Subject: Portable compact disc player with a flip-up lid

Hello,

We sell audio goods to commuters and students, and want a battery-powered compact disc player for earphones. It will live in bags and coat pockets and be used on trains, at desks and on foot. We expect to sell 200,000 a year as a middle-priced product, so cost matters, but it mustn't feel flimsy.

With everything that sticks out, it must stay within 170 x 145 x 35 mm, and weigh under 230 g without cells and disc. It plays standard 120 mm discs, 1.2 mm thick with a 15 mm hole, and must not scratch them. Ten seconds of jolting shouldn't interrupt the music.

Power comes from two AA cells (up to 14.5 x 50.5 mm), changed without tools and with no loose cover to lose, or from a regulated 6 V, 350 mA adaptor with a 3.5 x 1.35 mm barrel plug. The adaptor must never feed the cells. Earphones have the usual 3.5 mm stereo plug. We want six keys and a small display, both usable with the player lying on a table, and a volume control.

One fingertip should release the lid with no more than 6 N, and a hard 10 N push must do no harm. The lid should then rise by itself to at least 55 degrees. A book pressed flat against the player's side must not open it. People will lean on the open lid: allow 5 N at its edge. The laser must be off before the lid's edge has lifted 1 mm. The player should survive a fall from a table, 75 cm high. It needn't be waterproof.

Our factory moulds plastics and assembles electronics, by hand with simple jigs. We have no clean room and can't build or align optics.

Regards,
Product manager, portable audio

# The design

Positions are in mm: x and y from the spindle, z from the table. The hinge is at −x and the front at −y.

**What sets the size**

1. **The cells go under the disc.** The disc mechanism already needs 12.8 mm below the disc, from its motor's underside at z 5 to its top at z 17.8. A cell needs 14.5 mm, so it fits almost the same layer. Two cells end to end behind the disc would add 14.5 mm and a 1.4 mm wall to the 129.8 mm depth. That makes about 146 mm, over the 145 allowed, and saves under 2 mm of height.

2. **The whole top is the lid, and it carries the keys and display.** A fixed strip beside the lid would leave the lid free of wiring. But the 16 mm display glass and its frame take 18.4 mm, giving 172 mm in length or 148 mm in depth. Both are too much. A 73 mm round pod in the middle of the lid uses room over the disc instead, at the price of a 17-way flat cable past the hinge.

3. **The height is a stack.** The bay's ceiling is at z 16.2, the disc at 19.3 to 20.5, the lid's field at 25.7, the pod at 30.2 and the key tops at 31.5.

**Keeping the music going**

4. **The deck is bought as a tested unit,** since the factory can't align optics. It floats on three hollow silicone cushions. Screwed down, it would pass every knock straight to the pickup. At an estimated 1.6 N/mm each, the cushions carry 66 g with the disc: √(4800 / 0.066) / 2π ≈ 43 Hz. The disc turns at 3 to 8 Hz, or up to about 17 Hz at the double speed that fills a memory, well below that.

5. **Memory covers footsteps,** which are too slow for a 43 Hz mount to filter. A 16 Mbit memory holds 16.8 / 1.41 ≈ 12 s of sound.

6. **The deck has 1.2 mm of play sideways, and about 1 mm downward once it has settled.** The turntable's opening is 32.4 mm for a 30 mm table. A ring in the bottom case stands 1.2 mm under the spindle motor and takes the thumb's push on the hub. It is needed because the spindle lies outside the triangle of cushions.

**A lid that opens only when asked**

7. **A positive catch, not a friction snap.** The lid is sprung open, so a snap would have to fight its springs all the time and could let go in a knock. A loop hangs from the lid, and a nose on a sliding knob enters it by 1.6 mm. The knob stands 0.8 mm proud, so a flat book leaves 0.8 mm engaged. A fingertip can push the full 2.1 mm.

8. **The latch spring** is 0.6 mm stainless wire on a 5 mm lever. Its rate is about 23 N·mm/rad. Preloaded by 40°, it gives 3.2 N at rest, 4.7 N at release and 5.2 N at the stop.

9. **Two torsion springs lift the lid.** Each gives about 26 N·mm with the lid shut. The complete lid is estimated at 45 g, 66 mm from the hinge: 0.44 × 66 = 29 N·mm against 52. At 65° about 10 remain against 7.

10. **The pivot lies low,** at x −66, z 11. The lid's tip then swings on a 12.5 mm radius, outside the case, and needs no gap in the lid's top.

11. **Lugs and arms carry the open lid.** 5 N at 142.5 mm, held about 8 mm from the pivot, gives 89 N, or 45 N per side. Each arm is 3 x 6 mm: 45 × 7 / 18 ≈ 18 MPa nominal. At the root's corners I estimate about 38 MPa. ABS bears about 42, so the lid is PC-ABS, at about 55. It also suits a lid that may land on its rim.

12. **The lid switch sits near the latch,** at x 51. It opens after 0.6 mm of lift there, which is 0.6 × 142.5 / 117 = 0.73 mm at the lid's tip.

**Cells, adaptor and keys**

13. **The battery door stays on two pivots.** A U-shaped latch holds it, and a hump in the case guards the latch. The bay is 57 mm long. A spiral and a cone, 8.6 mm together when free, are squeezed by 0.8 to 2.1 mm for cells of 49.2 to 50.5 mm.

14. **The power socket contains a switch.** The adaptor's plug opens the cells' return, so no current can reach them.

15. **Six keys are one moulding.** Each cap hangs on an arm and presses a 1.6 N snap dome. Separate caps would mean six pieces to place by hand.

**Making it**

- Bottom case, middle case, pod cover, board cover, key set, knob and door: moulded ABS, painted. At 200,000 a year the moulds pay. Walls are mostly 1.2 to 1.5 mm, with draft. Socket openings are notches at the seam, which saves side cores.
- Lid: moulded PC-ABS, painted. Its pivot holes and loop lie below the skirt, where three slides reach them.
- Six wire springs: machine-coiled. The battery and lid springs are nickel-plated.
- Cushions: compression moulded, split lengthwise over two cores.
- Lens (0.5 mm PVC) and display pad (2 mm foam): die-cut, so each has one thickness.
- Two 0.8 mm FR4 boards: routed and reflowed.
- Bought: deck with turntable and pickup, display and its film, domes, sockets, volume control, lid switch, 2.5 x 16 mm hinge pins, screws, cables and feet.

**Putting it together**

1. Populate the boards. Solder the sockets, volume control, lid switch and two battery springs in a jig.
2. Lay keys, display and control board in the pod. Close it with its cover and three screws, then stick in the lens.
3. Screw the pod to the lid.
4. Lay the knob in the middle case, pass the lid's arms through, hold the lid springs in place and push in the pins. Add the latch spring.
5. Put the door, bridge spring and main board in the bottom case.
6. Fit the cushions to the deck, connect it and seat it.
7. With the top lying beside the case, plug in the lid's cable. Join the cases with five screws from below and add the feet.

**Check against the brief**

- Size: met, 153.8 x 129.8 x 31.5 mm over knob, volume wheel and keys.
- Mass under 230 g: expected to be no more than 200 g; to be weighed.
- Disc unscratched: to be tested. At rest the closest fixed parts, the lid's stop lugs, are 1.2 mm away. A full swing of the deck toward the hinge uses up nearly all of that, so the lugs must stand further back or the deck have less play. How far a push on the hub tips the disc toward the well's floor, 1.8 mm below it, must be worked out.
- Ten seconds of jolting: 12 s by capacity; to be tested.
- Cells, plugs, six keys, display and volume control: met. The door is captive and needs no tool.
- Adaptor never feeds the cells: left to the socket's switch, whose circuit isn't in the model yet; to be confirmed on the first board.
- Adaptor's 350 mA: not shown; the player's currents must be added up.
- Release within 6 N: 5.2 N at most from the spring; friction to be tested.
- 10 N push: not shown. Two 2 mm pegs stop the knob; a push at the end of its face puts about 12 N on one of them. That is 14 MPa if it bears halfway along, but 24 at the peg's tip, before the sharp root adds its share, against 42 for ABS. The root needs a radius and its own sum.
- Flat book: met, 0.8 mm still engaged.
- Lid to 55°: the stop is at 65°; the lift, with the cable's drag, is to be tested.
- 5 N on the open lid: to be tested, with 38 MPa estimated against 55.
- Laser off before 1 mm: 0.73 mm at nominal sizes; to be tested, since tolerances use up part of the rest.
- 75 cm fall: to be tested.
- Cost: not costed.

Weak spots: the stout hinge arms and lugs may show slight sink marks on the lid. The hinge slots are open at the side. The lid has no damper. The keys have no lock, so a knock in a bag can start the player; the buyer is still to be asked about that. The sound converter and amplifier have no supply filters of their own, so noise must be measured on the first board. The door's pivots rest on a skin of the case only 0.45 mm thick. This stays open: it must be thickened, or a sum must show that it keeps the door on in a fall. The hinge pins are loose until the cases are joined, so the top needs a jig.

design.py (build123d, millimetres) builds the pieces and their assembly, and ends with product, the parts list, where each made piece names the folder of its shop programs. Its other words: bodies: what moves as one, the first standing still; joins: how the copies of a body hold; joints: a tree, each at 0 in the pose drawn; after: joints that move first; holds_by: the pair that keeps a setting, or hand, or load; lifted: off the floor for this move; stops: copies that meet at the end of a range; followers: pushed along until they touch; springs: their two ends; cables: drawn only; order: each copy with the way it comes from, and how far; show: about six seconds of the product at work; comes_out: pulls right out; bends: pressed aside as the other moves; limbs: a latch, tab or flap that bends as part of its piece; yearly: how many are made in a year; spec: the ratings, loads, sizes and flows of such a product; aside: pushed off its place meanwhile. Part 1 of 2:

FILE: design.py
"""Portable compact disc player: oval case, sprung lid with a control pod, floating deck, two AA cells."""
from math import atan2, cos, degrees, radians, sin, sqrt, tan

from build123d import *


# Case. Rows are (half length, half depth, height).
A, B = 76.5, 64.5
WALL, RIB, DRAFT, PLAY = 1.4, 1.3, 0.7, 0.3
BASE_Z, BAND_Z, SEAM_Z, CEILING_Z, WELL_Z = 1, 8.2, 13.2, 16.2, 17.5
FLOOR_Z = BASE_Z + WALL
BOWL = [(69, 57, BASE_Z), (74, 62, 4.3), (76.4, 64.4, BAND_Z)]
BOWL_IN = [(68.6, 56.6, FLOOR_Z), (72.9, 60.9, 5.2), (75, 63, 8.6)]
REVEAL, EASE = 0.3, 0.7  # the middle case stands back, most at the hinge end, where the lid's tip swings past
BOARD_SCREWS = [(-44, -36), (-44, 36), (30, -43), (30, 43)]
CASE_SCREWS = [*BOARD_SCREWS, (59, -16)]
SCREW_SEAT_Z = 5.8
FEET = [(-47, -20), (-47, 20)]
TABS = [-42, 42]  # along the front and back rims

# Lid
SKIRT_Z, EDGE_Z, FIELD_Z = 17.8, 21.8, 25.7
CREST, FIELD = (61.5, 55.3, 27.3), (56.5, 52.6, FIELD_Z)
GROOVE = [(FIELD[0] - inset, FIELD[1] - inset, FIELD_Z - deep) for inset, deep in ((0.4, 0.35), (0.8, 0))]
LID_OUT = [(A, B, SKIRT_Z), (A - 0.1, B - 0.1, EDGE_Z), CREST, FIELD, *GROOVE]
LID_IN = [(A - WALL, B - WALL, SKIRT_Z), (75, 63, 20.9), (61.5, 55.2, 25.7), (56.8, 52.8, FIELD_Z - WALL)]
LID_MIDDLE = [[(o + i) / 2 for o, i in zip(*rows)] for rows in zip(LID_OUT, LID_IN)]
LID_OPENING_R, RIB_END_X = 30.6, -48
HINGE_X, HINGE_Z, LID_SWING = -66, 11, 65
ARM_Y, ARM_R = (24, 27), 3
HINGE_SLOT_Y = (22.5, ARM_Y[1] + PLAY)
CHEEKS_Y, CHEEK_R, PIN_Y = [(10.6, 13.2), (17, 19.4)], 2.7, 11.3
PIN_D, PIN_L, PIN_HOLE_D = 2.5, 16, 2.6
STOP_X, STOP_Y, STOP_Z, STOP_WEB_Z = (-63.3, -61.2), CHEEKS_Y[0], 18.8, 21.4  # two lugs that stop the open lid
LOOP_X, LOOP_HALF, LOOP_Z, EYE_HALF, EYE_Z = (69.8, 71.8), 4.2, 11.5, 2.4, (14.5, 16.6)
LOOP_PLAY, LOOP_LEAD = 0.6, (1.5, 2.5)  # the lead-in, across and high
LIP_X, LIP_T, LIP_Z = -56, 1.1, 19  # a lip of the middle case, inside the skirt, takes knocks on the shut lid
SWITCH_AT, SWITCH_Z, SWITCH_TRAVEL = (51, -38.5), 13.5, 1  # near the latch, so that the lid's rim gapes under 1 mm when it cuts

# Pod
POD_R, POD_Z, POD_IN_Z = 36.5, 30.2, 28.7
LENS_D, LENS_T, LENS_Y = 35.5, 0.5, 13.8
WINDOW, LCD_Y = (22, 11), 20
LCD, PAD, PAD_CORNER_R = (26, 16, 2.8), (24, 4, 2), 0.5
KEY_ANGLES, KEY_R = [-92, -61, -21, 21, 61, 92], 25  # from the front
KEY_HOLE_D, KEY_D, KEY_TOP_D, KEY_TOP_Z = 9.1, 8.4, 7.1, 31.5
KEY_Z, KEY_ARM, KEY_ROOT_R, KEY_TILT = 27.4, (2.2, 0.9), 14.5, 1.8
CARRIER_R, CARRIER_W, EYE_ANGLES, EYE_D = 11.75, 2.5, [-120, 0, 120], 3.8
DOME_D, DOME_H, DOME_T = 5, 0.35, 0.06
BOARD_T, CONTROL_Z, CONTROL_R, CONTROL_HOLE_R = 0.8, 23.7, 29, 9.6
CONTROL_TOP, COVER_Z = CONTROL_Z + BOARD_T, CONTROL_Z - 1.2
RIBBON_HALF, RIBBON_X, RIBBON_SLOT_X, TAIL_PADS_Y = 9.3, -24, -70, 25.5


def polar(r, angle):
    """A place on the pod, at an angle from the front."""
    return r * sin(radians(angle)), -r * cos(radians(angle))


KEYS = [polar(KEY_R, a) for a in KEY_ANGLES]
EYES = [polar(CARRIER_R, a) for a in EYE_ANGLES]
POD_SCREWS = [polar(34.2, a) for a in (-60, 60, 180)]
COVER_SCREWS = [polar(25.5, a) for a in (-130, 0, 130)]
POD_BOSS_D, POD_HEAD_D, POD_HEAD_Z = 3.8, 3.2, COVER_Z + 0.1  # countersunk heads, clear of the disc

# Release knob. Pressed flush, its nose still holds the loop by 0.8
KNOB_HALF, KNOB_PROUD, KNOB_STROKE = 10, 0.8, 2.1
KNOB_Z, KNOB_TOP_Z, KNOB_FACE_Z = 14.6, 16, 8.8
KNOB_BACK_X, KNOB_FACE_X, NOSE_X, NOSE_HALF = 64.4, 74.8, LOOP_X[0] + 1.6, 1.5
PEG_X, PEG_Y, PEG_D = 66.5, 7.2, 2
LATCH_POST_X, LATCH_POST_Z, LATCH_LEVER = 59.7, 12.9, 5

# Battery bay for two AA cells (IEC LR6, 14.5 x 50.5 at most)
BAY_X, BAY_HALF, HUMP = (19.4, 52.3), 28.5, 3
CELL_X, CELL_Z, CELL_L, CELL_SHIFT = (29.7, 44.5), 8.85, 50.3, 2.1
DOOR_Z, DOOR_T, STUB_D, DOOR_SWING = 0.2, 1.3, 1.9, 150
DOOR_AXIS_X, DOOR_AXIS_Z = BAY_X[0] + PLAY + DOOR_T, DOOR_Z + DOOR_T
CLIP_HALF, CLIP_T, CLIP_GAP, CLIP_TOP_Z, CLIP_ROOT = 4.5, 1.5, 1.2, 12.8, (56.1, 11.3)
LEDGE_X, LEDGE_Z, NAIL_ROOM = 58.7, 3, 3
BARB, BARB_Z, LATCH_BEND = 0.9, LEDGE_Z + PLAY, 8.5  # about 5 N free it
CONTACT_WIRE, CONTACT_R, CONTACT_TOP_Z, TAIL_Y = 0.8, 4.5, 15.75, 33.5

# Deck and main board
DECK = [(0, -14), (-12, -14), (-16, -17), (-52, -17), (-61.5, -7), (-61.5, 7), (-46, 25), (-11, 25), (0, 14)]
DECK_NOSE_R, DECK_Z, DECK_TOP_Z, DECK_PLAY, MOTOR_D, MOTOR_Z = 14, 9.9, 17.8, 1.2, 23, 5
MOUNTS, CUSHION_Z, FORK_Z = [(-42, -23), (-34, 31), (10, 17.5)], 8, (11.4, 12.8)
CUSHION_D, CUSHION_T, CUSHION_SQUEEZE, WAIST_D, SPIGOT_D, SPIGOT_H, SEAT_D = 9.4, 0.6, 0.2, 5.2, 5.6, 1.2, 7
DISC_D, DISC_T, DISC_HOLE, DISC_Z = 120, 1.2, 15, 19.3  # IEC 60908
READ_R, TABLE_D = (23, 58), 30
MAIN_Z, MAIN_INSET, MAIN_X, TONGUE_X, TONGUE_HALF = 7.2, 3.6, (-61.5, 55), -69, 11.5
MAIN_TOP = MAIN_Z + BOARD_T
SUPPORTS_X, SUPPORT_Y = [-15.5, 2.5], 55


def on_rim(x, back=0, side=1):
    """A place on the rim at x, moved inward by back; its -y points outward."""
    y = side * B * sqrt(1 - (x / A) ** 2)
    return Location((x, y, 0), degrees(atan2(y / B**2, x / A**2)) + 90) * Pos(0, back)


# Sockets and volume control along the back
JACK_NOSE_D, JACK_NOSE_L, JACK_AXIS = 5, 2, 2.5
JACK_AT = on_rim(11, JACK_NOSE_L)
JACK_TAGS, JACK_HOLE_D = [(2.3, 3.2), (2.3, 10.2), (-2.3, 11.3)], 1.6
JACK_PEGS, PEG_HOLE_D = [(0, 1.6), (0, 8.6)], 1.2
DC_AT, DC_BODY = on_rim(-25, 0.5), (6.4, 11.5, 6.5)
DC_TAGS, DC_SLOT = [(0, 10.8, 0), (0, 5.8, 0), (3.3, 8.3, 90)], (2, 0.8)
POT_AT, WHEEL_D, WHEEL_Z = on_rim(-6.5, 6), 14, (2.4, 4.6)
POT_TAGS = [(x, 8.5) for x in (-4, -2, 0, 2, 4)]
SWITCH_TAGS = [(-1.3, 0), (1.3, 0)]
TAG_D, TAG_HOLE_D = 0.8, 1
TAILS = [(x + CONTACT_R, TAIL_Y) for x in CELL_X]
LID_SOCKET_AT, PICKUP_SOCKET_AT, MOTOR_HEADER_AT = (-65.2, 0), (-4, -24), (-20, 33)
LID_SOCKET_H = 5
PICKUP_LOOP = [(0.5 - DECK_NOSE_R, 15), (-26, 15), (-27.5, 13.5), (-26, 12), (-18, 12), (-16.3, 10.3)]  # y and z of the ribbon's slack, over its socket

# Wire springs: (start, heading, toward, moves)
LID_WIRE, LID_COIL_R, LID_COIL_Y = 0.6, 2, 19.75
LATCH_WIRE, LATCH_COIL_R, LATCH_LEG_Z = 0.6, 2.2, 15.7
CONTACT_Y, LINK_Y, CORNER_R = BAY_HALF - CONTACT_WIRE / 2, BAY_HALF + WALL + 0.8, 1.2
SPIRAL_RADII = [CONTACT_R, 3.8, 3.1, 2.4, 1.7]
CONE_DEEP, BUTTON_DEEP = 5.6, 1.4  # when free; cells of 49.2 to 50.5 squeeze each pair 0.8 to 2.1 mm, with 3 to 9 N


def lid_spring_path(side):
    return ((HINGE_X + LID_COIL_R, side * LID_COIL_Y, HINGE_Z + 4.6), (0, 0, -1), (-1, 0, 0),
            [("FEED", 4.6), ("BEND", 5 * 360 + 180, LID_COIL_R, side * 0.68, -80), ("BEND", 45, LID_COIL_R),
             ("FEED", 5.9), ("TURN", side * 90), ("BEND", 90, 0.9), ("FEED", 1.6)])


def latch_spring_path():
    return ((LATCH_POST_X + LATCH_COIL_R, PEG_Y - LATCH_LEVER - 0.8, LATCH_LEG_Z), (0, 1, 0), (-1, 0, 0),
            [("FEED", LATCH_LEVER + 0.8), ("BEND", 3 * 360 + 180, LATCH_COIL_R, -0.65, -40), ("FEED", LATCH_LEVER + 0.8)])


def spiral(deep):
    """Half turns that grow smaller; the first and last lie flat."""
    rising = SPIRAL_RADII[1:-1]
    return [("BEND", 180, r, 2 * deep / len(rising) * (r in rising)) for r in SPIRAL_RADII]


def contact_path(tail, deep):
    """Up from the board, over the bay's end wall, and down into a spiral that rests on that wall."""
    foot, r = MAIN_Z - 1.5, CORNER_R
    return ((*tail, foot), (0, 0, 1), (0, -1, 0),
            [("FEED", CONTACT_TOP_Z - r - foot), ("BEND", 90, r), ("FEED", TAIL_Y - CONTACT_Y - 2 * r), ("BEND", 90, r),
             ("FEED", CONTACT_TOP_Z - r - CELL_Z), ("TURN", -90), *spiral(-deep)])


def plus_spring_path():
    return contact_path(TAILS[0], BUTTON_DEEP)


def minus_spring_path():
    return contact_path(TAILS[1], CONE_DEEP)


def bridge_spring_path():
    """A cone for one cell, a link behind the bay's end wall, a flat spiral for the other."""
    r = CORNER_R
    riser, over, corner = ("FEED", CONTACT_TOP_Z - r - CELL_Z), ("FEED", LINK_Y - CONTACT_Y - 2 * r), ("BEND", 90, r)
    return ((CELL_X[0] - SPIRAL_RADII[-1], CONE_DEEP - CONTACT_Y, CELL_Z), (0, 0, -1), (1, 0, 0),
            [*spiral(CONE_DEEP)[::-1], riser, ("TURN", 90), corner, over, ("TURN", 90), corner, ("FEED", CELL_X[1] - CELL_X[0] - 2 * r),
             corner, over, ("TURN", -90), corner, riser, ("TURN", 90), *spiral(BUTTON_DEEP)])


def wire_line(start, heading, toward, moves):
    """The wire's centre line; a coil climbs half a turn at a time."""
    at, heading, toward, edges = Vector(start), Vector(heading), Vector(toward), []
    for word, amount, *more in moves:
        if word == "TURN":
            toward = toward.rotate(Axis((0, 0, 0), heading), amount)
        elif word == "FEED":
            edges.append(Edge.make_line(at, at := at + heading * amount))
        else:
            (radius, pitch), axis = [*more, 0][:2], Axis((0, 0, 0), heading.cross(toward))
            for angle in [180] * (amount // 180) or [amount]:
                edges.append(Edge.make_tangent_arc(at, heading, at := at + (toward - toward.rotate(axis, angle)) * radius + axis.direction * pitch / 2))
                heading, toward = heading.rotate(axis, angle), toward.rotate(axis, angle)
    return edges


def wire(d, path):
    with BuildPart() as spring:
        with BuildSketch(Plane(path[0], z_dir=path[1])):
            Circle(d / 2)
        sweep(path=Wire(wire_line(*path)))
    return spring.part


def oval(rows, mode=Mode.ADD, ruled=True, shift=0):
    """A loft through ellipses; shift moves the last one along x."""
    places = [Plane((shift * (row is rows[-1]), 0, row[2])) for row in rows]
    return loft([Face(Wire.make_ellipse(a, b, place)) for (a, b, _), place in zip(rows, places)], ruled=ruled, mode=mode)


def block(xs, ys, z0, z1, mode=Mode.ADD, draft=DRAFT, at=Location(), flare=0):
    """A rib or pocket that has its sizes at z0 and narrows toward z1; flare makes a gusset of its +x end."""
    ends = [(z0, 0, xs[1]), (z1, abs(z1 - z0) * tan(radians(draft)), xs[1] + flare)]
    loft([Face(Wire.make_polygon([(xs[0] + d, ys[0] + d, z), (x - d, ys[0] + d, z), (x - d, ys[1] - d, z), (xs[0] + d, ys[1] - d, z)])).moved(at)
          for z, d, x in ends], ruled=True, mode=mode)


def posts(places, d, z0, z1, mode=Mode.ADD, draft=DRAFT):
    """Bosses, pins or holes that have their diameter at z0 and narrow toward z1."""
    high = abs(z1 - z0)
    with Locations(*[Location((x, y, (z0 + z1) / 2), (180 * (z1 < z0), 0, 0)) for x, y in places]):
        if draft:
            Cone(d / 2, d / 2 - high * tan(radians(draft)), high, mode=mode)
        else:
            Cylinder(d / 2, high, mode=mode)


def along_y(x, z, d, ys, mode=Mode.ADD):
    return extrude(Face(Wire.make_circle(d / 2, Plane((x, min(ys), z), z_dir=(0, 1, 0)))), abs(ys[1] - ys[0]), mode=mode)


def profile(points, half, mode=Mode.ADD, y=0):
    """An outline in x and z, extruded to both sides of y."""
    return extrude(Face(Wire.make_polygon([(x, y, z) for x, z in points])), half, both=True, mode=mode)


def star(places, d, z0, z1, draft, rib=RIB):
    """Posts of three crossed ribs."""
    for x, y in places:
        for turn in (0, 60, 120):
            block(span(d / 2), span(rib / 2), z0, z1, draft=draft, at=Location((x, y, 0), turn))


def countersinks(places):
    """Holes for the pod's screws, sunk from below."""
    posts(places, 2, COVER_Z, CONTROL_TOP, Mode.SUBTRACT, 0)
    posts(places, POD_HEAD_D + 2 * (POD_HEAD_Z - COVER_Z), COVER_Z, COVER_Z + 1, Mode.SUBTRACT, 45)


def span(half, middle=0):
    return middle - half, middle + half


def both(ys):
    return [ys, (-ys[1], -ys[0])]


def swung(x, z, pivot=(HINGE_X, HINGE_Z), angle=LID_SWING):
    """Where a place on the lid, or on the door, lies when it is open."""
    return tuple(Vector(pivot) + (Vector(x, z) - Vector(pivot)).rotate(Axis.Z, angle))[:2]


def deck_outline(z, more=0):
    with BuildSketch(Plane.XY.offset(z)) as outline:
        Polygon(*DECK[::-1], align=None)
        Circle(DECK_NOSE_R)
        if more:
            offset(amount=more)
    return outline.sketch


def bottom_notches(mode=Mode.SUBTRACT):
    """Openings in the bottom case's rim, all open to the seam: knob, sockets, volume wheel, hinge slots."""
    block((KNOB_FACE_X - KNOB_STROKE - PLAY, A + 2), span(KNOB_HALF + PLAY), KNOB_FACE_Z - PLAY, SEAM_Z, mode, 0)
    block(span(DC_BODY[0] / 2 + PLAY), (-3, 3), MAIN_TOP - PLAY, SEAM_Z, mode, -1, DC_AT)
    block(span(6.2), (-9, -2), MAIN_TOP + WHEEL_Z[0] - 0.4, SEAM_Z, mode, -1, POT_AT)
    r, z = JACK_NOSE_D / 2 + PLAY, MAIN_TOP + JACK_AXIS
    with BuildSketch(Plane.XZ.offset(-1)) as u:
        with Locations((0, z)):
            Circle(r)
            Rectangle(2 * r, SEAM_Z - z, align=(Align.CENTER, Align.MIN))
    extrude(u.sketch.moved(JACK_AT), 6, mode=mode)
    floor = [swung(HINGE_X - ARM_R - 0.5, HINGE_Z + d) for d in (-0.8, 8)]  # clear of the open lid's arm
    for ys in both(HINGE_SLOT_Y):
        with BuildPart(mode=Mode.PRIVATE) as slot:
            block((floor[1][0], floor[0][0]), ys, floor[0][1], SEAM_Z, draft=-1)
            profile([*floor, (floor[1][0], SEAM_Z), (floor[0][0], SEAM_Z)], B, Mode.INTERSECT)
        add(slot.part, mode=mode)


def bay_opening(mode=Mode.SUBTRACT):
    """The room for cells and door, its latch and its two pivots."""
    block(BAY_X, span(BAY_HALF), 0, CEILING_Z, mode, -DRAFT)
    block((BAY_X[1] - 1, LEDGE_X), span(CLIP_HALF + 0.5), 0, CEILING_Z, mode, -DRAFT)
    seat_d, seat_z, ys = STUB_D + PLAY, DOOR_AXIS_Z + 0.05, span(BAY_HALF + WALL + PLAY)
    block(span(seat_d / 2, DOOR_AXIS_X), ys, seat_z, CEILING_Z, mode, -DRAFT)
    along_y(DOOR_AXIS_X, seat_z, seat_d, ys, mode)


def door_bevel():
    """The bay's edge is bevelled; the open door lies on it."""
    near, far = (swung(DOOR_AXIS_X + d, DOOR_Z, (DOOR_AXIS_X, DOOR_AXIS_Z), -DOOR_SWING) for d in (0, 6))
    profile([near, far, (near[0], far[1])], BAY_HALF, Mode.SUBTRACT)


def make_bottom_case():
    with BuildPart() as case:
        oval(BOWL, ruled=False)
        oval([BOWL[-1], (A, B, SEAM_Z)])
        with BuildPart(mode=Mode.PRIVATE) as hollow:
            oval(BOWL_IN, ruled=False)
            oval([BOWL_IN[-1], (A - WALL, B - WALL, SEAM_Z)])
            for ys in both(span(RIB / 2, PIN_Y + PIN_L + 1)):  # ribs that keep the hinge pins in
                block((HINGE_X - 4, HINGE_X + 1.5), ys, FLOOR_Z, SEAM_Z - 0.5, Mode.SUBTRACT)
            for ys in both(span(0.75, PEG_Y)):  # ribs under the latch spring and the knob
                block((BAY_X[1] + 1, NOSE_X), ys, FLOOR_Z - 0.5, LATCH_POST_Z - 0.1, Mode.SUBTRACT)
        add(hollow.part, mode=Mode.SUBTRACT)
        # battery bay, on a hump that the player stands on
        block((BAY_X[0] - HUMP, BAY_X[1] + HUMP), span(BAY_HALF + HUMP), BASE_Z + 0.5, 0, draft=10)
        block((BAY_X[0] - WALL - 0.15, BAY_X[1] + WALL + 0.15), span(BAY_HALF + WALL + 0.15), FLOOR_Z, CEILING_Z)
        # the hump goes round the door's latch and guards it; a pocket in it takes a fingernail
        block((BAY_X[1], LEDGE_X + NAIL_ROOM + 2), span(CLIP_HALF + 2.5), BASE_Z + 0.5, 0, draft=10)
        block((LEDGE_X - 2, LEDGE_X + NAIL_ROOM + WALL), span(PEG_Y), FLOOR_Z, LEDGE_Z)
        block((LEDGE_X - 1, LEDGE_X + NAIL_ROOM), span(CLIP_HALF + 0.3), 0, LEDGE_Z - WALL, Mode.SUBTRACT, 10)
        for y in span(PEG_Y):  # the knob slides on these
            block((KNOB_BACK_X - 1, NOSE_X - PLAY), span(0.6, y), LATCH_POST_Z - 0.1, KNOB_Z - 0.15)
        bay_opening()
        door_bevel()
        for x in CELL_X:  # notches for the battery springs
            block(span(0.6, x + CONTACT_R), span(BAY_HALF + 2), CONTACT_TOP_Z - CONTACT_WIRE, CEILING_Z, Mode.SUBTRACT, 0)
        # screw bosses and board supports
        posts(CASE_SCREWS, 7, FLOOR_Z - 0.5, MAIN_Z)
        posts(CASE_SCREWS, 4.6, BASE_Z, SCREW_SEAT_Z, Mode.SUBTRACT)
        posts(CASE_SCREWS, 2.3, SCREW_SEAT_Z, MAIN_Z, Mode.SUBTRACT, 0)
        for x in SUPPORTS_X:
            block(span(RIB / 2, x), (SUPPORT_Y - 4, SUPPORT_Y), FLOOR_Z - 0.5, MAIN_Z)
        for y in span(TONGUE_HALF / 2):
            block(span(2.5, LID_SOCKET_AT[0]), span(RIB / 2, y), FLOOR_Z - 0.5, MAIN_Z)
        # seats and spigots for the cushions; a ring under the spindle motor takes the thumb's push on the hub
        star(MOUNTS, SEAT_D, FLOOR_Z, CUSHION_Z, 0.5)
        star(MOUNTS, SPIGOT_D, CUSHION_Z, CUSHION_Z + SPIGOT_H, 5, RIB - 0.15)
        posts([(0, 0)], MOTOR_D - 2, FLOOR_Z, MOTOR_Z - DECK_PLAY)
        posts([(0, 0)], MOTOR_D - 4, MOTOR_Z - DECK_PLAY, FLOOR_Z, Mode.SUBTRACT)
        posts(FEET, 11, FLOOR_Z, FLOOR_Z + 0.5, draft=45)
        posts(FEET, 8.4, BASE_Z, BASE_Z + 0.5, Mode.SUBTRACT, 0)
        bottom_notches()
    return case.part


def middle_notches(mode=Mode.SUBTRACT):
    """Openings in the middle case's rim: knob, power socket and the two hinge slots."""
    block((KNOB_FACE_X - KNOB_STROKE - PLAY, A + 2), span(KNOB_HALF + PLAY), SEAM_Z, CEILING_Z, mode)
    block(span(DC_BODY[0] / 2 + PLAY), (-3, 3), SEAM_Z, MAIN_TOP + DC_BODY[2] + PLAY, mode, 0, DC_AT)
    for ys in both(HINGE_SLOT_Y):
        block((-A, HINGE_X + 4), ys, SEAM_Z, WELL_Z, mode)


def table_opening():
    """The turntable has the deck's play all round."""
    posts([(0, 0)], TABLE_D + 2 * DECK_PLAY, CEILING_Z, WELL_Z, Mode.SUBTRACT, -5)

def make_middle_case():
    a, b = A - REVEAL, B - REVEAL
    seat_x = HINGE_X + LID_COIL_R + LID_WIRE / 2
    with BuildPart() as case:
        oval([(a, b, SEAM_Z), (a - EASE - 0.15, b - 0.35, WELL_Z)], shift=EASE)
        with BuildPart(mode=Mode.PRIVATE) as hollow:
            oval([(a - WALL, b - WALL, SEAM_Z), (a - WALL - 0.65, b - WALL - 0.3, CEILING_Z)], shift=0.5)
            for ys in [*both(CHEEKS_Y[0]), *both(CHEEKS_Y[1])]:  # webs from the hinge cheeks to the rim
                block((-A, HINGE_X), ys, SEAM_Z, CEILING_Z, Mode.SUBTRACT, -DRAFT)
        add(hollow.part, mode=Mode.SUBTRACT)
        with BuildPart(mode=Mode.PRIVATE) as lip:
            oval([(A - inset, B - inset, z) for inset, z in ((WALL + PLAY, WELL_Z), (WALL + PLAY + 0.05, LIP_Z - 0.5), (WALL + PLAY + 0.4, LIP_Z))])
            oval([(A - inset, B - inset, z) for inset, z in ((WALL + PLAY + LIP_T, WELL_Z), (WALL + PLAY + LIP_T - 0.05, LIP_Z))], Mode.SUBTRACT)
            block((-A, LIP_X), span(B), WELL_Z, LIP_Z, Mode.SUBTRACT, 0)
        add(lip.part)
        star(MOUNTS, SPIGOT_D, CEILING_Z, CEILING_Z - SPIGOT_H, 10)  # spigots for the cushions
        low, high = swung(STOP_X[0], STOP_Z - 0.3), swung(STOP_X[0], STOP_Z + 3.5)
        for y in span(sum(STOP_Y) / 2):  # seats for the lid's stop lugs
            profile([low, high, (low[0] + 1.4, high[1])], (STOP_Y[1] - STOP_Y[0]) / 2 + 0.5, Mode.SUBTRACT, y)
        for x in TABS:  # these centre it in the bottom case's rim
            for side in (-1, 1):
                block(span(2.5), (0, 1.2), CEILING_Z, SEAM_Z - 1.5, at=on_rim(x, WALL + 0.15, side))
        # screw bosses, which clamp the main board
        posts(BOARD_SCREWS, 4.6, CEILING_Z, MAIN_TOP)
        posts(CASE_SCREWS[-1:], 4.6, CEILING_Z, MAIN_Z)
        posts(CASE_SCREWS, 1.62, MAIN_Z, CEILING_Z, Mode.SUBTRACT, 0.55)
        # hinge cheeks, with a seat for the lid spring's leg
        for cheek in CHEEKS_Y:
            for ys in both(cheek):
                block(span(CHEEK_R, HINGE_X), ys, HINGE_Z, CEILING_Z, draft=-DRAFT)
                along_y(HINGE_X, HINGE_Z, 2 * CHEEK_R, ys)
        for ys in both((CHEEKS_Y[0][0] + 0.3, LID_COIL_Y + 1.5)):
            block((seat_x - 0.03, seat_x + RIB), ys, CEILING_Z, MAIN_TOP + 1)
        for side, (x, y) in zip((-1, 1), BOARD_SCREWS):  # a brace from each hinge to its screw boss
            start = Vector(seat_x + 0.4, side * CHEEKS_Y[1][0])
            way = Vector(x, y) - start
            block((0, way.length - 1.5), span(0.8), CEILING_Z, MAIN_TOP + 1, at=Location(start, degrees(atan2(way.Y, way.X))))
        for ys in both((PIN_Y, LID_COIL_Y)):
            along_y(HINGE_X, HINGE_Z, PIN_HOLE_D, ys, Mode.SUBTRACT)
        # guide pegs for the knob; post and seat for its spring; the seat also stops the door
        posts([(PEG_X, -PEG_Y), (PEG_X, PEG_Y)], PEG_D, CEILING_Z, KNOB_Z - 0.05, draft=0)
        posts([(LATCH_POST_X, PEG_Y)], 3.2, CEILING_Z, LATCH_POST_Z)
        block((BAY_X[1] + 2, LATCH_POST_X - LATCH_COIL_R - LATCH_WIRE / 2), span(0.55, PEG_Y - LATCH_LEVER), CEILING_Z, CLIP_TOP_Z + 0.1, draft=0)
        # posts that keep the door's pivots down in their slots
        posts([(DOOR_AXIS_X + 0.1, y) for y in span(BAY_HALF - 1.6)], 2.6, CEILING_Z, DOOR_AXIS_Z + DOOR_T + 0.15)
        for y in span(15):  # ribs that keep the inner cell off the door's bead
            block((BAY_X[0] + 0.5, CELL_X[0] - 7.3), span(RIB / 2, y), CEILING_Z, CELL_Z - 1.5)
        block((DECK_NOSE_R + DECK_PLAY, BAY_X[0] - WALL - 2 * PLAY), span(7), CEILING_Z, CEILING_Z - RIB)  # stops the deck's nose, below the turntable
        # openings for the deck, the ribbon, the lid's loop and its switch peg
        extrude(deck_outline(CEILING_Z, DECK_PLAY), WELL_Z - CEILING_Z, mode=Mode.SUBTRACT)
        table_opening()
        block(span(1.2, RIBBON_SLOT_X), span(RIBBON_HALF), CEILING_Z, WELL_Z, Mode.SUBTRACT, 0)
        block((LOOP_X[0] - LOOP_PLAY, LOOP_X[1] + LOOP_PLAY), span(LOOP_HALF + LOOP_PLAY), CEILING_Z, WELL_Z, Mode.SUBTRACT, 0)
        block(span(2.8, SWITCH_AT[0]), span(2.8, SWITCH_AT[1]), CEILING_Z, WELL_Z, Mode.SUBTRACT, 0)
        middle_notches()
    return case.part


def web(outline, ys):
    """A drafted web between ys, from an outline in x and z that starts at its foot; a third number rounds that corner."""
    with BuildPart(mode=Mode.PRIVATE) as plate:
        with BuildSketch(Plane.XZ) as side:
            Polygon(*[corner[:2] for corner in outline], align=None)
            for x, z, r in (corner for corner in outline if len(corner) == 3):
                fillet(side.vertices().sort_by_distance((x, z))[0], r)
        extrude(amount=B, both=True)
        block((-2 * A, 0), ys, outline[0][1], POD_Z, Mode.INTERSECT, -DRAFT)
    add(plate.part)


def make_lid():
    top, (back, front) = CREST[2], span(ARM_R, HINGE_X)
    arm = [(back, HINGE_Z), (front, HINGE_Z), (front + 0.08, SKIRT_Z + 0.2, 2), (front + 16, top), (-A, top), (-A, SKIRT_Z), (back - 0.08, SKIRT_Z)]
    lug = [(STOP_X[0], STOP_Z), (STOP_X[1], STOP_Z), (STOP_X[1] + 4, top), (-A, top), (-A, STOP_WEB_Z), (STOP_X[0] - 0.03, STOP_WEB_Z, 0.7)]
    with BuildPart() as lid:
        oval(LID_OUT)
        oval(LID_IN, Mode.SUBTRACT)
        with BuildPart(mode=Mode.PRIVATE) as inside:
            for outline, pair in ((arm, ARM_Y), (lug, STOP_Y)):  # hinge arms and stop lugs; a rib leads each one's load on into the field
                for ys in both(pair):
                    web(outline, ys)
                    block((STOP_X[1], RIB_END_X), span(0.8, sum(ys) / 2), COVER_Z, top, draft=-DRAFT, flare=30)
            for turn in (0, 90):  # the cross-shaped peg that presses the lid switch
                block(span(1.8), span(0.5), SWITCH_Z, top, draft=-DRAFT, at=Location((*SWITCH_AT, 0), turn))
            oval([*[(A - 0.2, B - 0.2, z) for z in (0, EDGE_Z - 0.5)], *LID_MIDDLE[2:]], Mode.INTERSECT)  # all end inside the skin
        add(inside.part)
        for ys in both(ARM_Y):
            along_y(HINGE_X, HINGE_Z, 2 * ARM_R, ys)
        along_y(HINGE_X, HINGE_Z, PIN_HOLE_D, span(B), Mode.SUBTRACT)
        # the loop that the knob's nose holds; its tip is bevelled toward the nose and on both sides
        block(LOOP_X, span(LOOP_HALF), LOOP_Z + LOOP_LEAD[1], EDGE_Z + 1, draft=-DRAFT)
        block((LOOP_X[0], LOOP_X[1] + LOOP_LEAD[0]), span(LOOP_HALF), LOOP_Z + LOOP_LEAD[1], LOOP_Z, draft=degrees(atan2(*LOOP_LEAD)))
        block((LOOP_X[1], A), span(LOOP_HALF + 1), LOOP_Z + LOOP_LEAD[1], LOOP_Z, Mode.SUBTRACT, -DRAFT)
        block(span(2, sum(LOOP_X) / 2), span(EYE_HALF), *EYE_Z, Mode.SUBTRACT, 0)
        posts([(0, 0)], 2 * LID_OPENING_R, FIELD_Z - WALL, FIELD_Z, Mode.SUBTRACT, 0)
        posts(POD_SCREWS, 6, FIELD_Z - WALL, COVER_Z, draft=0)  # cups for the pod's bosses
        posts(POD_SCREWS, POD_BOSS_D + PLAY, CONTROL_TOP, FIELD_Z, Mode.SUBTRACT, 0)
        countersinks(POD_SCREWS)
    return lid.part


def make_pod_cover():
    with BuildPart() as pod:
        posts([(0, 0)], 2 * POD_R, FIELD_Z, POD_Z, draft=1.5)
        posts([(0, 0)], 2 * (POD_R - WALL), FIELD_Z, POD_IN_Z, Mode.SUBTRACT, 1.5)
        fillet(pod.edges().filter_by(GeomType.CIRCLE).filter_by_position(Axis.Z, POD_IN_Z - 0.1, POD_IN_Z + 0.1), 0.5)
        # a frame for the display, screw bosses and pins for the key set
        block(span(LCD[0] / 2 + 1.2), span(LCD[1] / 2 + 1.2, LCD_Y), POD_IN_Z, POD_IN_Z - 2, draft=0)
        block(span(LCD[0] / 2 + 0.2), span(LCD[1] / 2 + 0.2, LCD_Y), POD_IN_Z, POD_IN_Z - 2, Mode.SUBTRACT, 0)
        posts(POD_SCREWS + COVER_SCREWS, POD_BOSS_D, POD_IN_Z + 0.1, CONTROL_TOP)
        posts(POD_SCREWS + COVER_SCREWS, 1.4, CONTROL_TOP, POD_Z - 0.9, Mode.SUBTRACT, 0.55)
        posts(EYES, 1.5, POD_IN_Z, POD_IN_Z - 2.5, draft=0)
        posts([(0, LENS_Y)], LENS_D + 0.4, POD_Z, POD_Z - LENS_T, Mode.SUBTRACT, 0)
        block(span(WINDOW[0] / 2), span(WINDOW[1] / 2, LCD_Y), POD_IN_Z, POD_Z, Mode.SUBTRACT, 0)
        posts(KEYS, KEY_HOLE_D, POD_IN_Z, POD_Z, Mode.SUBTRACT, 0)
    return pod.part


def make_lens():
    with BuildPart() as lens:
        posts([(0, 0)], LENS_D, 0, LENS_T, draft=0)
    return lens.part


def make_key_set():
    """Six hollow caps on springy arms; the pip in each cap presses a dome."""
    with BuildPart() as keys:
        with BuildSketch(Plane.XY.offset(KEY_Z)):
            with BuildLine():
                CenterArc((0, 0), CARRIER_R, EYE_ANGLES[0] - 90, EYE_ANGLES[-1] - EYE_ANGLES[0])
            trace(line_width=CARRIER_W)
        extrude(amount=POD_IN_Z - KEY_Z)
        for angle in KEY_ANGLES:
            block(span(KEY_ARM[0] / 2), (-KEY_R, -CARRIER_R), KEY_Z, KEY_Z + KEY_ARM[1], draft=0, at=Rot(0, 0, angle))
        posts(EYES, EYE_D, KEY_Z, POD_IN_Z, draft=0)
        posts(EYES, EYE_D, KEY_Z, CONTROL_TOP, draft=0)
        posts(EYES, 1.7, CONTROL_TOP, POD_IN_Z, Mode.SUBTRACT, 0)
        posts(KEYS, KEY_D, KEY_Z, POD_Z, draft=0)
        with Locations(*[(x, y, (POD_Z + KEY_TOP_Z) / 2) for x, y in KEYS]):
            Cone(KEY_D / 2, KEY_TOP_D / 2, KEY_TOP_Z - POD_Z)
        posts(KEYS, KEY_D - 2.2, KEY_Z, POD_Z, Mode.SUBTRACT, 2)
        posts(KEYS, 1.9, POD_Z, CONTROL_TOP + DOME_H + 0.03, draft=1.5)
    return keys.part


def make_dome():
    with BuildPart() as dome:
        with BuildSketch(Plane.XZ):
            with BuildLine():
                TangentArc((0, DOME_H), (DOME_D / 2, DOME_T), tangent=(1, 0))
                TangentArc((0, DOME_H - DOME_T), (DOME_D / 2 - 0.3, 0), tangent=(1, 0))
                Line((0, DOME_H), (0, DOME_H - DOME_T))
                Polyline((DOME_D / 2, DOME_T), (DOME_D / 2, 0), (DOME_D / 2 - 0.3, 0))
            make_face()
        revolve(axis=Axis.Z)
    return dome.part


def make_display():
    with BuildPart() as glass:
        block(span(LCD[0] / 2), span(LCD[1] / 2), 0, LCD[2], draft=0)
    return glass.part


def make_display_tail():
    high = POD_IN_Z - LCD[2] - CONTROL_TOP
    with BuildPart() as film:
        block(span(7), (-1.5, 1.5), 0, high, draft=0)
        block(span(7), (-1.5, 1.4), 0.1, high - 0.1, Mode.SUBTRACT, 0)
    return film.part


def make_display_pad():
    with BuildPart() as pad:
        with BuildSketch():
            RectangleRounded(PAD[0], PAD[1], PAD_CORNER_R)
        extrude(amount=PAD[2])
    return pad.part


def make_control_board():
    with BuildPart() as board:
        with BuildSketch():
            Circle(CONTROL_R)
            Circle(CONTROL_HOLE_R, mode=Mode.SUBTRACT)
            with Locations(*COVER_SCREWS):
                Circle(1, mode=Mode.SUBTRACT)
        extrude(amount=BOARD_T)
    return board.part


def make_board_cover():
    with BuildPart() as cover:
        posts([(0, 0)], 2 * (LID_OPENING_R - PLAY), COVER_Z, CONTROL_TOP, draft=0)
        posts([(0, 0)], 2 * (CONTROL_R + PLAY), CONTROL_Z, CONTROL_TOP, Mode.SUBTRACT, 0)
        posts([(0, 0)], 2 * (CONTROL_HOLE_R - 0.2), CONTROL_Z, CONTROL_TOP, draft=0)  # centres the board
        posts([(0, 0)], 2 * (CONTROL_HOLE_R - 1.3), COVER_Z, CONTROL_TOP, Mode.SUBTRACT, 0)
        countersinks(COVER_SCREWS)
        block((-POD_R, RIBBON_X + 2.5), span(RIBBON_HALF), COVER_Z, CONTROL_TOP, Mode.SUBTRACT, 0)
    return cover.part


def make_release_knob():
    face = (A + KNOB_PROUD, B + KNOB_PROUD)
    with BuildPart() as knob:
        block((KNOB_FACE_X, A + 2), span(KNOB_HALF), KNOB_Z, KNOB_FACE_Z)
        block((KNOB_BACK_X, A + 2), span(KNOB_HALF), KNOB_Z, KNOB_TOP_Z, draft=0)
        oval([(face[0] - 0.1, face[1] - 0.1, KNOB_FACE_Z), (*face, KNOB_Z), (face[0] - 0.05, face[1] - 0.05, KNOB_TOP_Z)], Mode.INTERSECT)
        block((LOOP_X[0] - LOOP_PLAY, KNOB_FACE_X), span(LOOP_HALF + LOOP_PLAY), KNOB_Z, KNOB_TOP_Z, Mode.SUBTRACT, 0)
        profile([(LOOP_X[0] - 1, KNOB_Z), (NOSE_X, KNOB_Z), (NOSE_X, KNOB_Z + 0.5), (NOSE_X - 0.7, KNOB_TOP_Z), (LOOP_X[0] - 1, KNOB_TOP_Z)], NOSE_HALF)
        for y in span(NOSE_HALF + 0.6):  # bevels that find the loop's eye
            block(span(0.9), span(0.9), KNOB_Z, KNOB_TOP_Z, Mode.SUBTRACT, 0, Location((NOSE_X, y, 0), 45))
        block((LATCH_POST_X + LATCH_COIL_R + LATCH_WIRE / 2, KNOB_BACK_X), (PEG_Y - LATCH_LEVER - 1.4, PEG_Y - LATCH_LEVER), KNOB_Z, KNOB_TOP_Z, draft=0)  # the spring bears here
        with BuildSketch(Plane.XY.offset(KNOB_Z)):  # the slots' ends limit the stroke
            with Locations(*[(PEG_X + KNOB_STROKE / 2, y) for y in span(PEG_Y)]):
                SlotOverall(KNOB_STROKE + PEG_D, PEG_D + PLAY)
        extrude(amount=KNOB_TOP_Z - KNOB_Z, mode=Mode.SUBTRACT)
    return knob.part


def make_battery_door():
    x, top, tab = BAY_X[1] + 0.1, CLIP_TOP_Z, LEDGE_X - PLAY
    crotch = x + 0.25 + CLIP_T
    with BuildPart() as door:
        block((DOOR_AXIS_X, BAY_X[1] - PLAY), span(BAY_HALF - PLAY), DOOR_Z, DOOR_AXIS_Z, draft=0)
        along_y(DOOR_AXIS_X, DOOR_AXIS_Z, 2 * DOOR_T, span(BAY_HALF - PLAY))
        along_y(DOOR_AXIS_X, DOOR_AXIS_Z, STUB_D, span(BAY_HALF + WALL))
        # U-shaped latch: both legs bend; its barb lies over the case's ledge
        with BuildPart(mode=Mode.PRIVATE) as clip:
            profile([(x - 1, DOOR_Z), (x + CLIP_T, DOOR_Z), (crotch, top - CLIP_T), (crotch + CLIP_GAP, top - CLIP_T), (tab - CLIP_T, DOOR_Z), (tab - 0.05, DOOR_Z),
                     (tab, BARB_Z - 0.15), (LEDGE_X + BARB, BARB_Z), (LEDGE_X + BARB, BARB_Z + 0.4), (tab - 0.95, BARB_Z + 4),
                     (crotch + CLIP_GAP + CLIP_T - 0.2, top), (x + 0.25, top), (x, DOOR_AXIS_Z), (x - 1, DOOR_AXIS_Z)], CLIP_HALF)
            block((x - 2, tab + 2), span(CLIP_HALF), DOOR_Z, top, Mode.INTERSECT)
        add(clip.part)
    return door.part


def make_left_lid_spring():
    return wire(LID_WIRE, lid_spring_path(-1))


def make_right_lid_spring():
    return wire(LID_WIRE, lid_spring_path(1))


def make_latch_spring():
    return wire(LATCH_WIRE, latch_spring_path())


def make_plus_spring():
    return wire(CONTACT_WIRE, plus_spring_path())


def make_minus_spring():
    return wire(CONTACT_WIRE, minus_spring_path())


def make_bridge_spring():
    return wire(CONTACT_WIRE, bridge_spring_path())


def cushion_section():
    """The upper half's outside, from the waist to the end, and its bore, from the end to the waist."""
    end, waist, bulge, t = SPIGOT_D / 2, WAIST_D / 2, CUSHION_D / 2, CUSHION_T
    fork, foot = (FORK_Z[1] - FORK_Z[0]) / 2, (CEILING_Z - CUSHION_Z) / 2 + CUSHION_SQUEEZE
    fold = (fork + foot) / 2 + 0.1
    return ([(waist, fork), (waist + t, fork), (waist + t, fork + 0.7), (bulge, fold - 0.25), (bulge, fold + 0.25), (end + t, foot - 0.6), (end + t, foot)],
            [(end, foot), (end, foot - 0.95), (bulge - t, fold), (waist - t, fork + 0.7)])


def make_cushion():
    """A hollow bellows of 40 Shore A, about 1.6 N/mm, on which the deck swings at about 40 Hz. The deck's fork sits in its waist, its ends on spigots."""
    half = [corner for side in cushion_section() for corner in side]
    with BuildPart() as cushion:
        with BuildSketch(Plane.XZ):
            Polygon(*half, *[(r, -z) for r, z in half[::-1]], align=None)
        revolve(axis=Axis.Z)
    return cushion.part


def on_board(at, places):
    return [tuple((at * Pos(x, y)).position)[:2] for x, y in places]


def main_outline():
    with BuildSketch() as outline:
        Ellipse(A - MAIN_INSET, B - MAIN_INSET)
        with Locations((sum(MAIN_X) / 2, 0)):
            Rectangle(MAIN_X[1] - MAIN_X[0], 2 * B, mode=Mode.INTERSECT)
        with Locations((BAY_X[0] - WALL - 0.6, 0)):
            Rectangle(A, 2 * (BAY_HALF + WALL + 0.8), align=(Align.MIN, Align.CENTER), mode=Mode.SUBTRACT)
        with Locations(JACK_AT * Pos(0, 6.4)):
            Circle(6)  # a tongue under the earphone socket
        with Locations((TONGUE_X, 0)):  # and one between the hinges, for the lid ribbon's socket
            Rectangle(A / 2, 2 * TONGUE_HALF, align=(Align.MIN, Align.CENTER))
        fillet(outline.vertices(), 1)
        Circle(13, mode=Mode.SUBTRACT)  # clears the spindle motor
        with Locations(*MOUNTS):
            Circle(SEAT_D / 2 + 0.5, mode=Mode.SUBTRACT)
    return outline.sketch

def make_main_board():
    leads = on_board(POT_AT, POT_TAGS) + on_board(Pos(*SWITCH_AT), SWITCH_TAGS) + TAILS
    with BuildPart() as board:
        extrude(main_outline(), BOARD_T)
        posts(BOARD_SCREWS, 2.2, 0, BOARD_T, Mode.SUBTRACT, 0)
        posts(leads, TAG_HOLE_D, 0, BOARD_T, Mode.SUBTRACT, 0)
        posts(on_board(JACK_AT, JACK_TAGS), JACK_HOLE_D, 0, BOARD_T, Mode.SUBTRACT, 0)
        posts(on_board(JACK_AT, JACK_PEGS), PEG_HOLE_D, 0, BOARD_T, Mode.SUBTRACT, 0)
        with BuildSketch():
            with Locations(*[DC_AT * Location((x, y, 0), turn) for x, y, turn in DC_TAGS]):
                SlotOverall(*DC_SLOT)
        extrude(amount=BOARD_T, mode=Mode.SUBTRACT)
    return board.part


def make_deck():
    """The bought deck's chassis; both motors, the gears and the lead screw lie inside"""
    with BuildPart() as deck:
        extrude(deck_outline(DECK_Z), DECK_TOP_Z - DECK_Z)
        posts([(0, 0)], MOTOR_D, DECK_Z, MOTOR_Z, draft=0)
        block((-READ_R[1] - 2.8, 7 - READ_R[0]), span(6), 12, DECK_TOP_Z, Mode.SUBTRACT, 0)  # the pickup's way
        posts([(0, 0)], 2.1, DECK_TOP_Z, 8, Mode.SUBTRACT, 0)
        for (x, y), angle in zip(MOUNTS, (0, 180, 150)):
            fork = Location((x, y, 0), angle)
            block(span(4.5), (-3, 7.5), *FORK_Z, draft=0, at=fork)
            block(span(1.7), (-3, 0), *FORK_Z, Mode.SUBTRACT, 0, fork)
        posts(MOUNTS, WAIST_D, *FORK_Z, Mode.SUBTRACT, 0)
    return deck.part


def make_turntable():
    with BuildPart() as table:
        posts([(0, 0)], 2, 8, DISC_Z, draft=0)
        posts([(0, 0)], TABLE_D, DECK_TOP_Z + PLAY, DISC_Z, draft=0)  # under the disc's clamping area, 26 to 33
        posts([(0, 0)], DISC_HOLE, DISC_Z, DISC_Z + 3, draft=0)
        chamfer(table.edges().group_by(Axis.Z)[-1], 0.6)
        with Locations(*[(*polar(DISC_HOLE / 2 - 0.6, a), DISC_Z + DISC_T + 0.72) for a in (0, 120, 240)]):
            Sphere(0.95)  # sprung balls
    return table.part


def make_pickup():
    with BuildPart() as pickup:
        block((-2.8, 7), span(5.9), 12, DECK_TOP_Z - 0.8, draft=0)
        posts([(0, 0)], 5, DECK_TOP_Z - 0.8, DECK_TOP_Z, draft=0)
    return pickup.part


def make_disc():
    with BuildPart() as disc:
        posts([(0, 0)], DISC_D, 0, DISC_T, draft=0)
        Hole(DISC_HOLE / 2)
    return disc.part


def make_earphone_socket():
    """For a 3.5 mm three-pole plug."""
    with BuildPart() as socket:
        block(span(3.05), (0, 12.1), 0, 2 * JACK_AXIS, draft=0)
        along_y(0, JACK_AXIS, JACK_NOSE_D - 0.1, (-JACK_NOSE_L, 0))
        along_y(0, JACK_AXIS, 3.6, (-JACK_NOSE_L, 12.1), Mode.SUBTRACT)
        posts(JACK_PEGS, 1.1, 0, -1, draft=0)
        for x, y in JACK_TAGS:
            block(span(0.15, x), span(0.6, y), 0, -2.5, draft=0)
    return socket.part


def make_power_socket():
    """For a 3.5 x 1.35 mm barrel plug."""
    with BuildPart() as socket:
        block(span(DC_BODY[0] / 2), (0, DC_BODY[1]), 0, DC_BODY[2], draft=0)
        along_y(0, 3.6, 3.9, (0, 8.5), Mode.SUBTRACT)
        along_y(0, 3.6, 1.3, (1, 8.5))
        for x, y, turn in DC_TAGS:
            block(span(0.8), span(0.15), 1, -3, draft=0, at=Location((x, y, 0), turn))
    return socket.part


def make_volume_control():
    with BuildPart() as pot:
        block(span(5), (-2.3, 9.5), 0, WHEEL_Z[0] - 0.2, draft=0)
        posts([(0, 0)], 3, 0, WHEEL_Z[1] - 0.5, draft=0)
        posts([(0, 0)], 5, WHEEL_Z[1] - 0.5, WHEEL_Z[1], draft=0)
        posts(POT_TAGS, TAG_D, 0, -2, draft=0)
    return pot.part


def make_volume_wheel():
    with BuildPart() as wheel:
        posts([(0, 0)], WHEEL_D, *WHEEL_Z, draft=0)
        posts([polar(WHEEL_D / 2 + 0.1, a) for a in range(0, 360, 10)], 0.8, *WHEEL_Z, Mode.SUBTRACT, 0)
        posts([(0, 0)], 3.1, *WHEEL_Z, Mode.SUBTRACT, 0)
        posts([(0, 0)], 5.2, WHEEL_Z[1] - 0.55, WHEEL_Z[1], Mode.SUBTRACT, 0)
    return wheel.part


def make_lid_switch():
    with BuildPart() as switch:
        block(span(2.3), span(2), 0, 4.5, draft=0)
        posts([(0, 0)], 1.9, 1, 4.5, Mode.SUBTRACT, 0)
        posts(SWITCH_TAGS, TAG_D, 0, -2, draft=0)
    return switch.part


def make_switch_plunger():
    with BuildPart() as plunger:
        posts([(0, 0)], 1.8, 1.5, SWITCH_Z - MAIN_TOP, draft=0)
    return plunger.part


def make_cell():
    with BuildPart() as cell:
        posts([(0, 0)], 14.3, 0, CELL_L - 1.2, draft=0)
        chamfer(cell.edges().filter_by(GeomType.CIRCLE), 0.4)
        posts([(0, 0)], 5.1, CELL_L - 1.2, CELL_L, draft=0)
    return cell.part


def tapping_screw(d, length, sunk_d=0):
    """With a pan head, or a countersunk one of sunk_d."""
    head = [(d / 2, (d - sunk_d) / 2), (sunk_d / 2, 0)] if sunk_d else [(d / 2, 0), (0.95 * d, 0), (0.95 * d, 0.48 * d), (0.65 * d, 0.83 * d)]
    top = head[-1][1]
    with BuildPart() as screw:
        with BuildSketch(Plane.XZ):
            Polygon((0, -length), (0.1 * d, -length), (d / 2, 0.8 * d - length), *head, (0, top), align=None)
        revolve(axis=Axis.Z)
        for turn in (0, 90):
            block(span(0.45 * d), span(0.12 * d), top, top - 0.4 * d, Mode.SUBTRACT, 0, Rot(0, 0, turn))
    return screw.part


def make_hinge_pin():
    with BuildPart() as pin:
        posts([(0, 0)], PIN_D, 0, PIN_L, draft=0)
        chamfer(pin.edges().filter_by(GeomType.CIRCLE), PIN_D / 10)
    return pin.part


def make_foot():
    with BuildPart() as foot:
        posts([(0, 0)], 8, 0, -1.5, draft=23)
    return foot.part


if __name__ == "__main__":
    dome, cushion, cell, pin, foot = make_dome(), make_cushion(), make_cell(), make_hinge_pin(), make_foot()
    case_screw, pod_screw = tapping_screw(2, 8), tapping_screw(1.7, 6, POD_HEAD_D)
    board_top, upward = Pos(0, 0, MAIN_TOP), Rot(180, 0, 0)
    assembly = Compound(children=[
        make_bottom_case(),  # Bottom case-1
        make_middle_case(),  # Middle case-1
        make_lid(),  # Lid-1
        make_pod_cover(),  # Pod cover-1
        Pos(0, LENS_Y, POD_Z - LENS_T) * make_lens(),  # Lens-1
        make_key_set(),  # Key set-1
        *[Pos(x, y, CONTROL_TOP) * dome for x, y in KEYS],  # Key dome
        Pos(0, LCD_Y, POD_IN_Z - LCD[2]) * make_display(),  # Display-1
        Pos(0, TAIL_PADS_Y, CONTROL_TOP) * make_display_tail(),  # Display tail-1
        Pos(0, LCD_Y, CONTROL_TOP) * make_display_pad(),  # Display pad-1
        Pos(0, 0, CONTROL_Z) * make_control_board(),  # Control board-1
        make_board_cover(),  # Board cover-1
        *[Pos(x, y, POD_HEAD_Z) * upward * pod_screw for x, y in COVER_SCREWS + POD_SCREWS],  # Pod screw
        *[Location((HINGE_X, side * PIN_Y, HINGE_Z), (-90 * side, 0, 0)) * pin for side in (-1, 1)],  # Hinge pin
        make_left_lid_spring(),  # Left lid spring-1
        make_right_lid_spring(),  # Right lid spring-1
        make_release_knob(),  # Release knob-1
        make_latch_spring(),  # Latch spring-1
        make_battery_door(),  # Battery door-1
        make_plus_spring(),  # Plus battery spring-1
        make_minus_spring(),  # Minus battery spring-1
        make_bridge_spring(),  # Bridge battery spring-1
        *[Location((x, way * (CELL_SHIFT - CELL_L / 2), CELL_Z), (-90 * way, 0, 0)) * cell for x, way in zip(CELL_X, (1, -1))],  # Cell
        Pos(0, 0, MAIN_Z) * make_main_board(),  # Main board-1
        board_top * JACK_AT * make_earphone_socket(),  # Earphone socket-1
        board_top * DC_AT * make_power_socket(),  # Power socket-1
        board_top * POT_AT * make_volume_control(),  # Volume control-1
        board_top * POT_AT * make_volume_wheel(),  # Volume wheel-1
        Pos(*SWITCH_AT, MAIN_TOP) * make_lid_switch(),  # Lid switch-1
        Pos(*SWITCH_AT, MAIN_TOP) * make_switch_plunger(),  # Switch plunger-1
        *[Pos(x, y, sum(FORK_Z) / 2) * cushion for x, y in MOUNTS],  # Cushion
        make_deck(),  # Deck-1
        make_turntable(),  # Turntable-1
        Pos(-READ_R[0], 0, 0) * make_pickup(),  # Pickup-1
        Pos(0, 0, DISC_Z) * make_disc(),  # Disc-1
        *[Pos(x, y, SCREW_SEAT_Z) * upward * case_screw for x, y in CASE_SCREWS],  # Case screw
        *[Pos(x, y, BASE_Z + 0.5) * foot for x, y in FEET],  # Foot
    ])


def made(name, material, finish, **more):
    return {name: {"folder": name.lower().replace(" ", "_"), "material": material, "finish": finish, **more}}


def bought(name, sold_as, material, finish, grams, **more):
    return {name: {"bought": sold_as, "material": material, "finish": finish, "grams": grams, **more}}


def copies(name, count):
    return [f"{name}-{k + 1}" for k in range(count)]


def put(names, way, travel):
    return {"put": names if isinstance(names, list) else [names], "from": way, "travel": travel}


def leg_tips(copy, path, first, last):
    return {"copy": copy, "from": [first, path[0]], "to": [last, tuple(wire_line(*path)[-1] @ 1)]}


def key_limb(name, angle):
    (x, y), root = polar(KEY_R, angle), polar(KEY_ROOT_R, angle)
    r = KEY_D / 2 + 0.2
    return {"name": name, "of": "Key set-1", "at": [*root, KEY_Z + KEY_ARM[1] / 2], "axis": [cos(radians(angle)), sin(radians(angle)), 0], "range": [0, KEY_TILT],
            "box": [[min(x - r, root[0] - 0.6), min(y - r, root[1] - 0.6), CONTROL_TOP], [max(x + r, root[0] + 0.6), max(y + r, root[1] + 0.6), KEY_TOP_Z + 0.1]]}


def ribbon(ways, pitch, d, finish, across, *through):
    """The conductors of a flat cable, side by side."""
    return [{"d": d, "finish": finish, "through": [[body, tuple(Vector(at) + Vector(across) * (pitch * (k - (ways - 1) / 2))), way] for body, at, way in through]}
            for k in range(ways)]


UP, DOWN, LEFT, RIGHT, FRONT, BACK = (0, 0, 1), (0, 0, -1), (-1, 0, 0), (1, 0, 0), (0, -1, 0), (0, 1, 0)
SILVER, SPRING_WIRE = "#d4d7dc paint", "spring steel"
DECK_UNIT = "portable CD deck with 780 nm pickup, 3 V spindle motor, 3 V sled motor and limit switch"
POT_UNIT, SWITCH_UNIT = "thumbwheel potentiometer 2 x 10k log, 14 mm wheel", "detector switch, single pole, on at 0.4 of 1.5 mm travel, 0.3 N"
KEY_NAMES = ["program key", "back key", "play key", "stop key", "forward key", "mode key"]
DOMES, POD_SCREW_COPIES = copies("Key dome", 6), copies("Pod screw", 6)
LID_COPIES = ["Lid-1", "Pod cover-1", "Lens-1", "Key set-1", *DOMES, "Display-1", "Display tail-1", "Display pad-1", "Control board-1", "Board cover-1", *POD_SCREW_COPIES]
SOLDERED = ["Earphone socket-1", "Power socket-1", "Volume control-1", "Lid switch-1"]

product = {
    "name": "Portable compact disc player",
    "yearly": 200000,
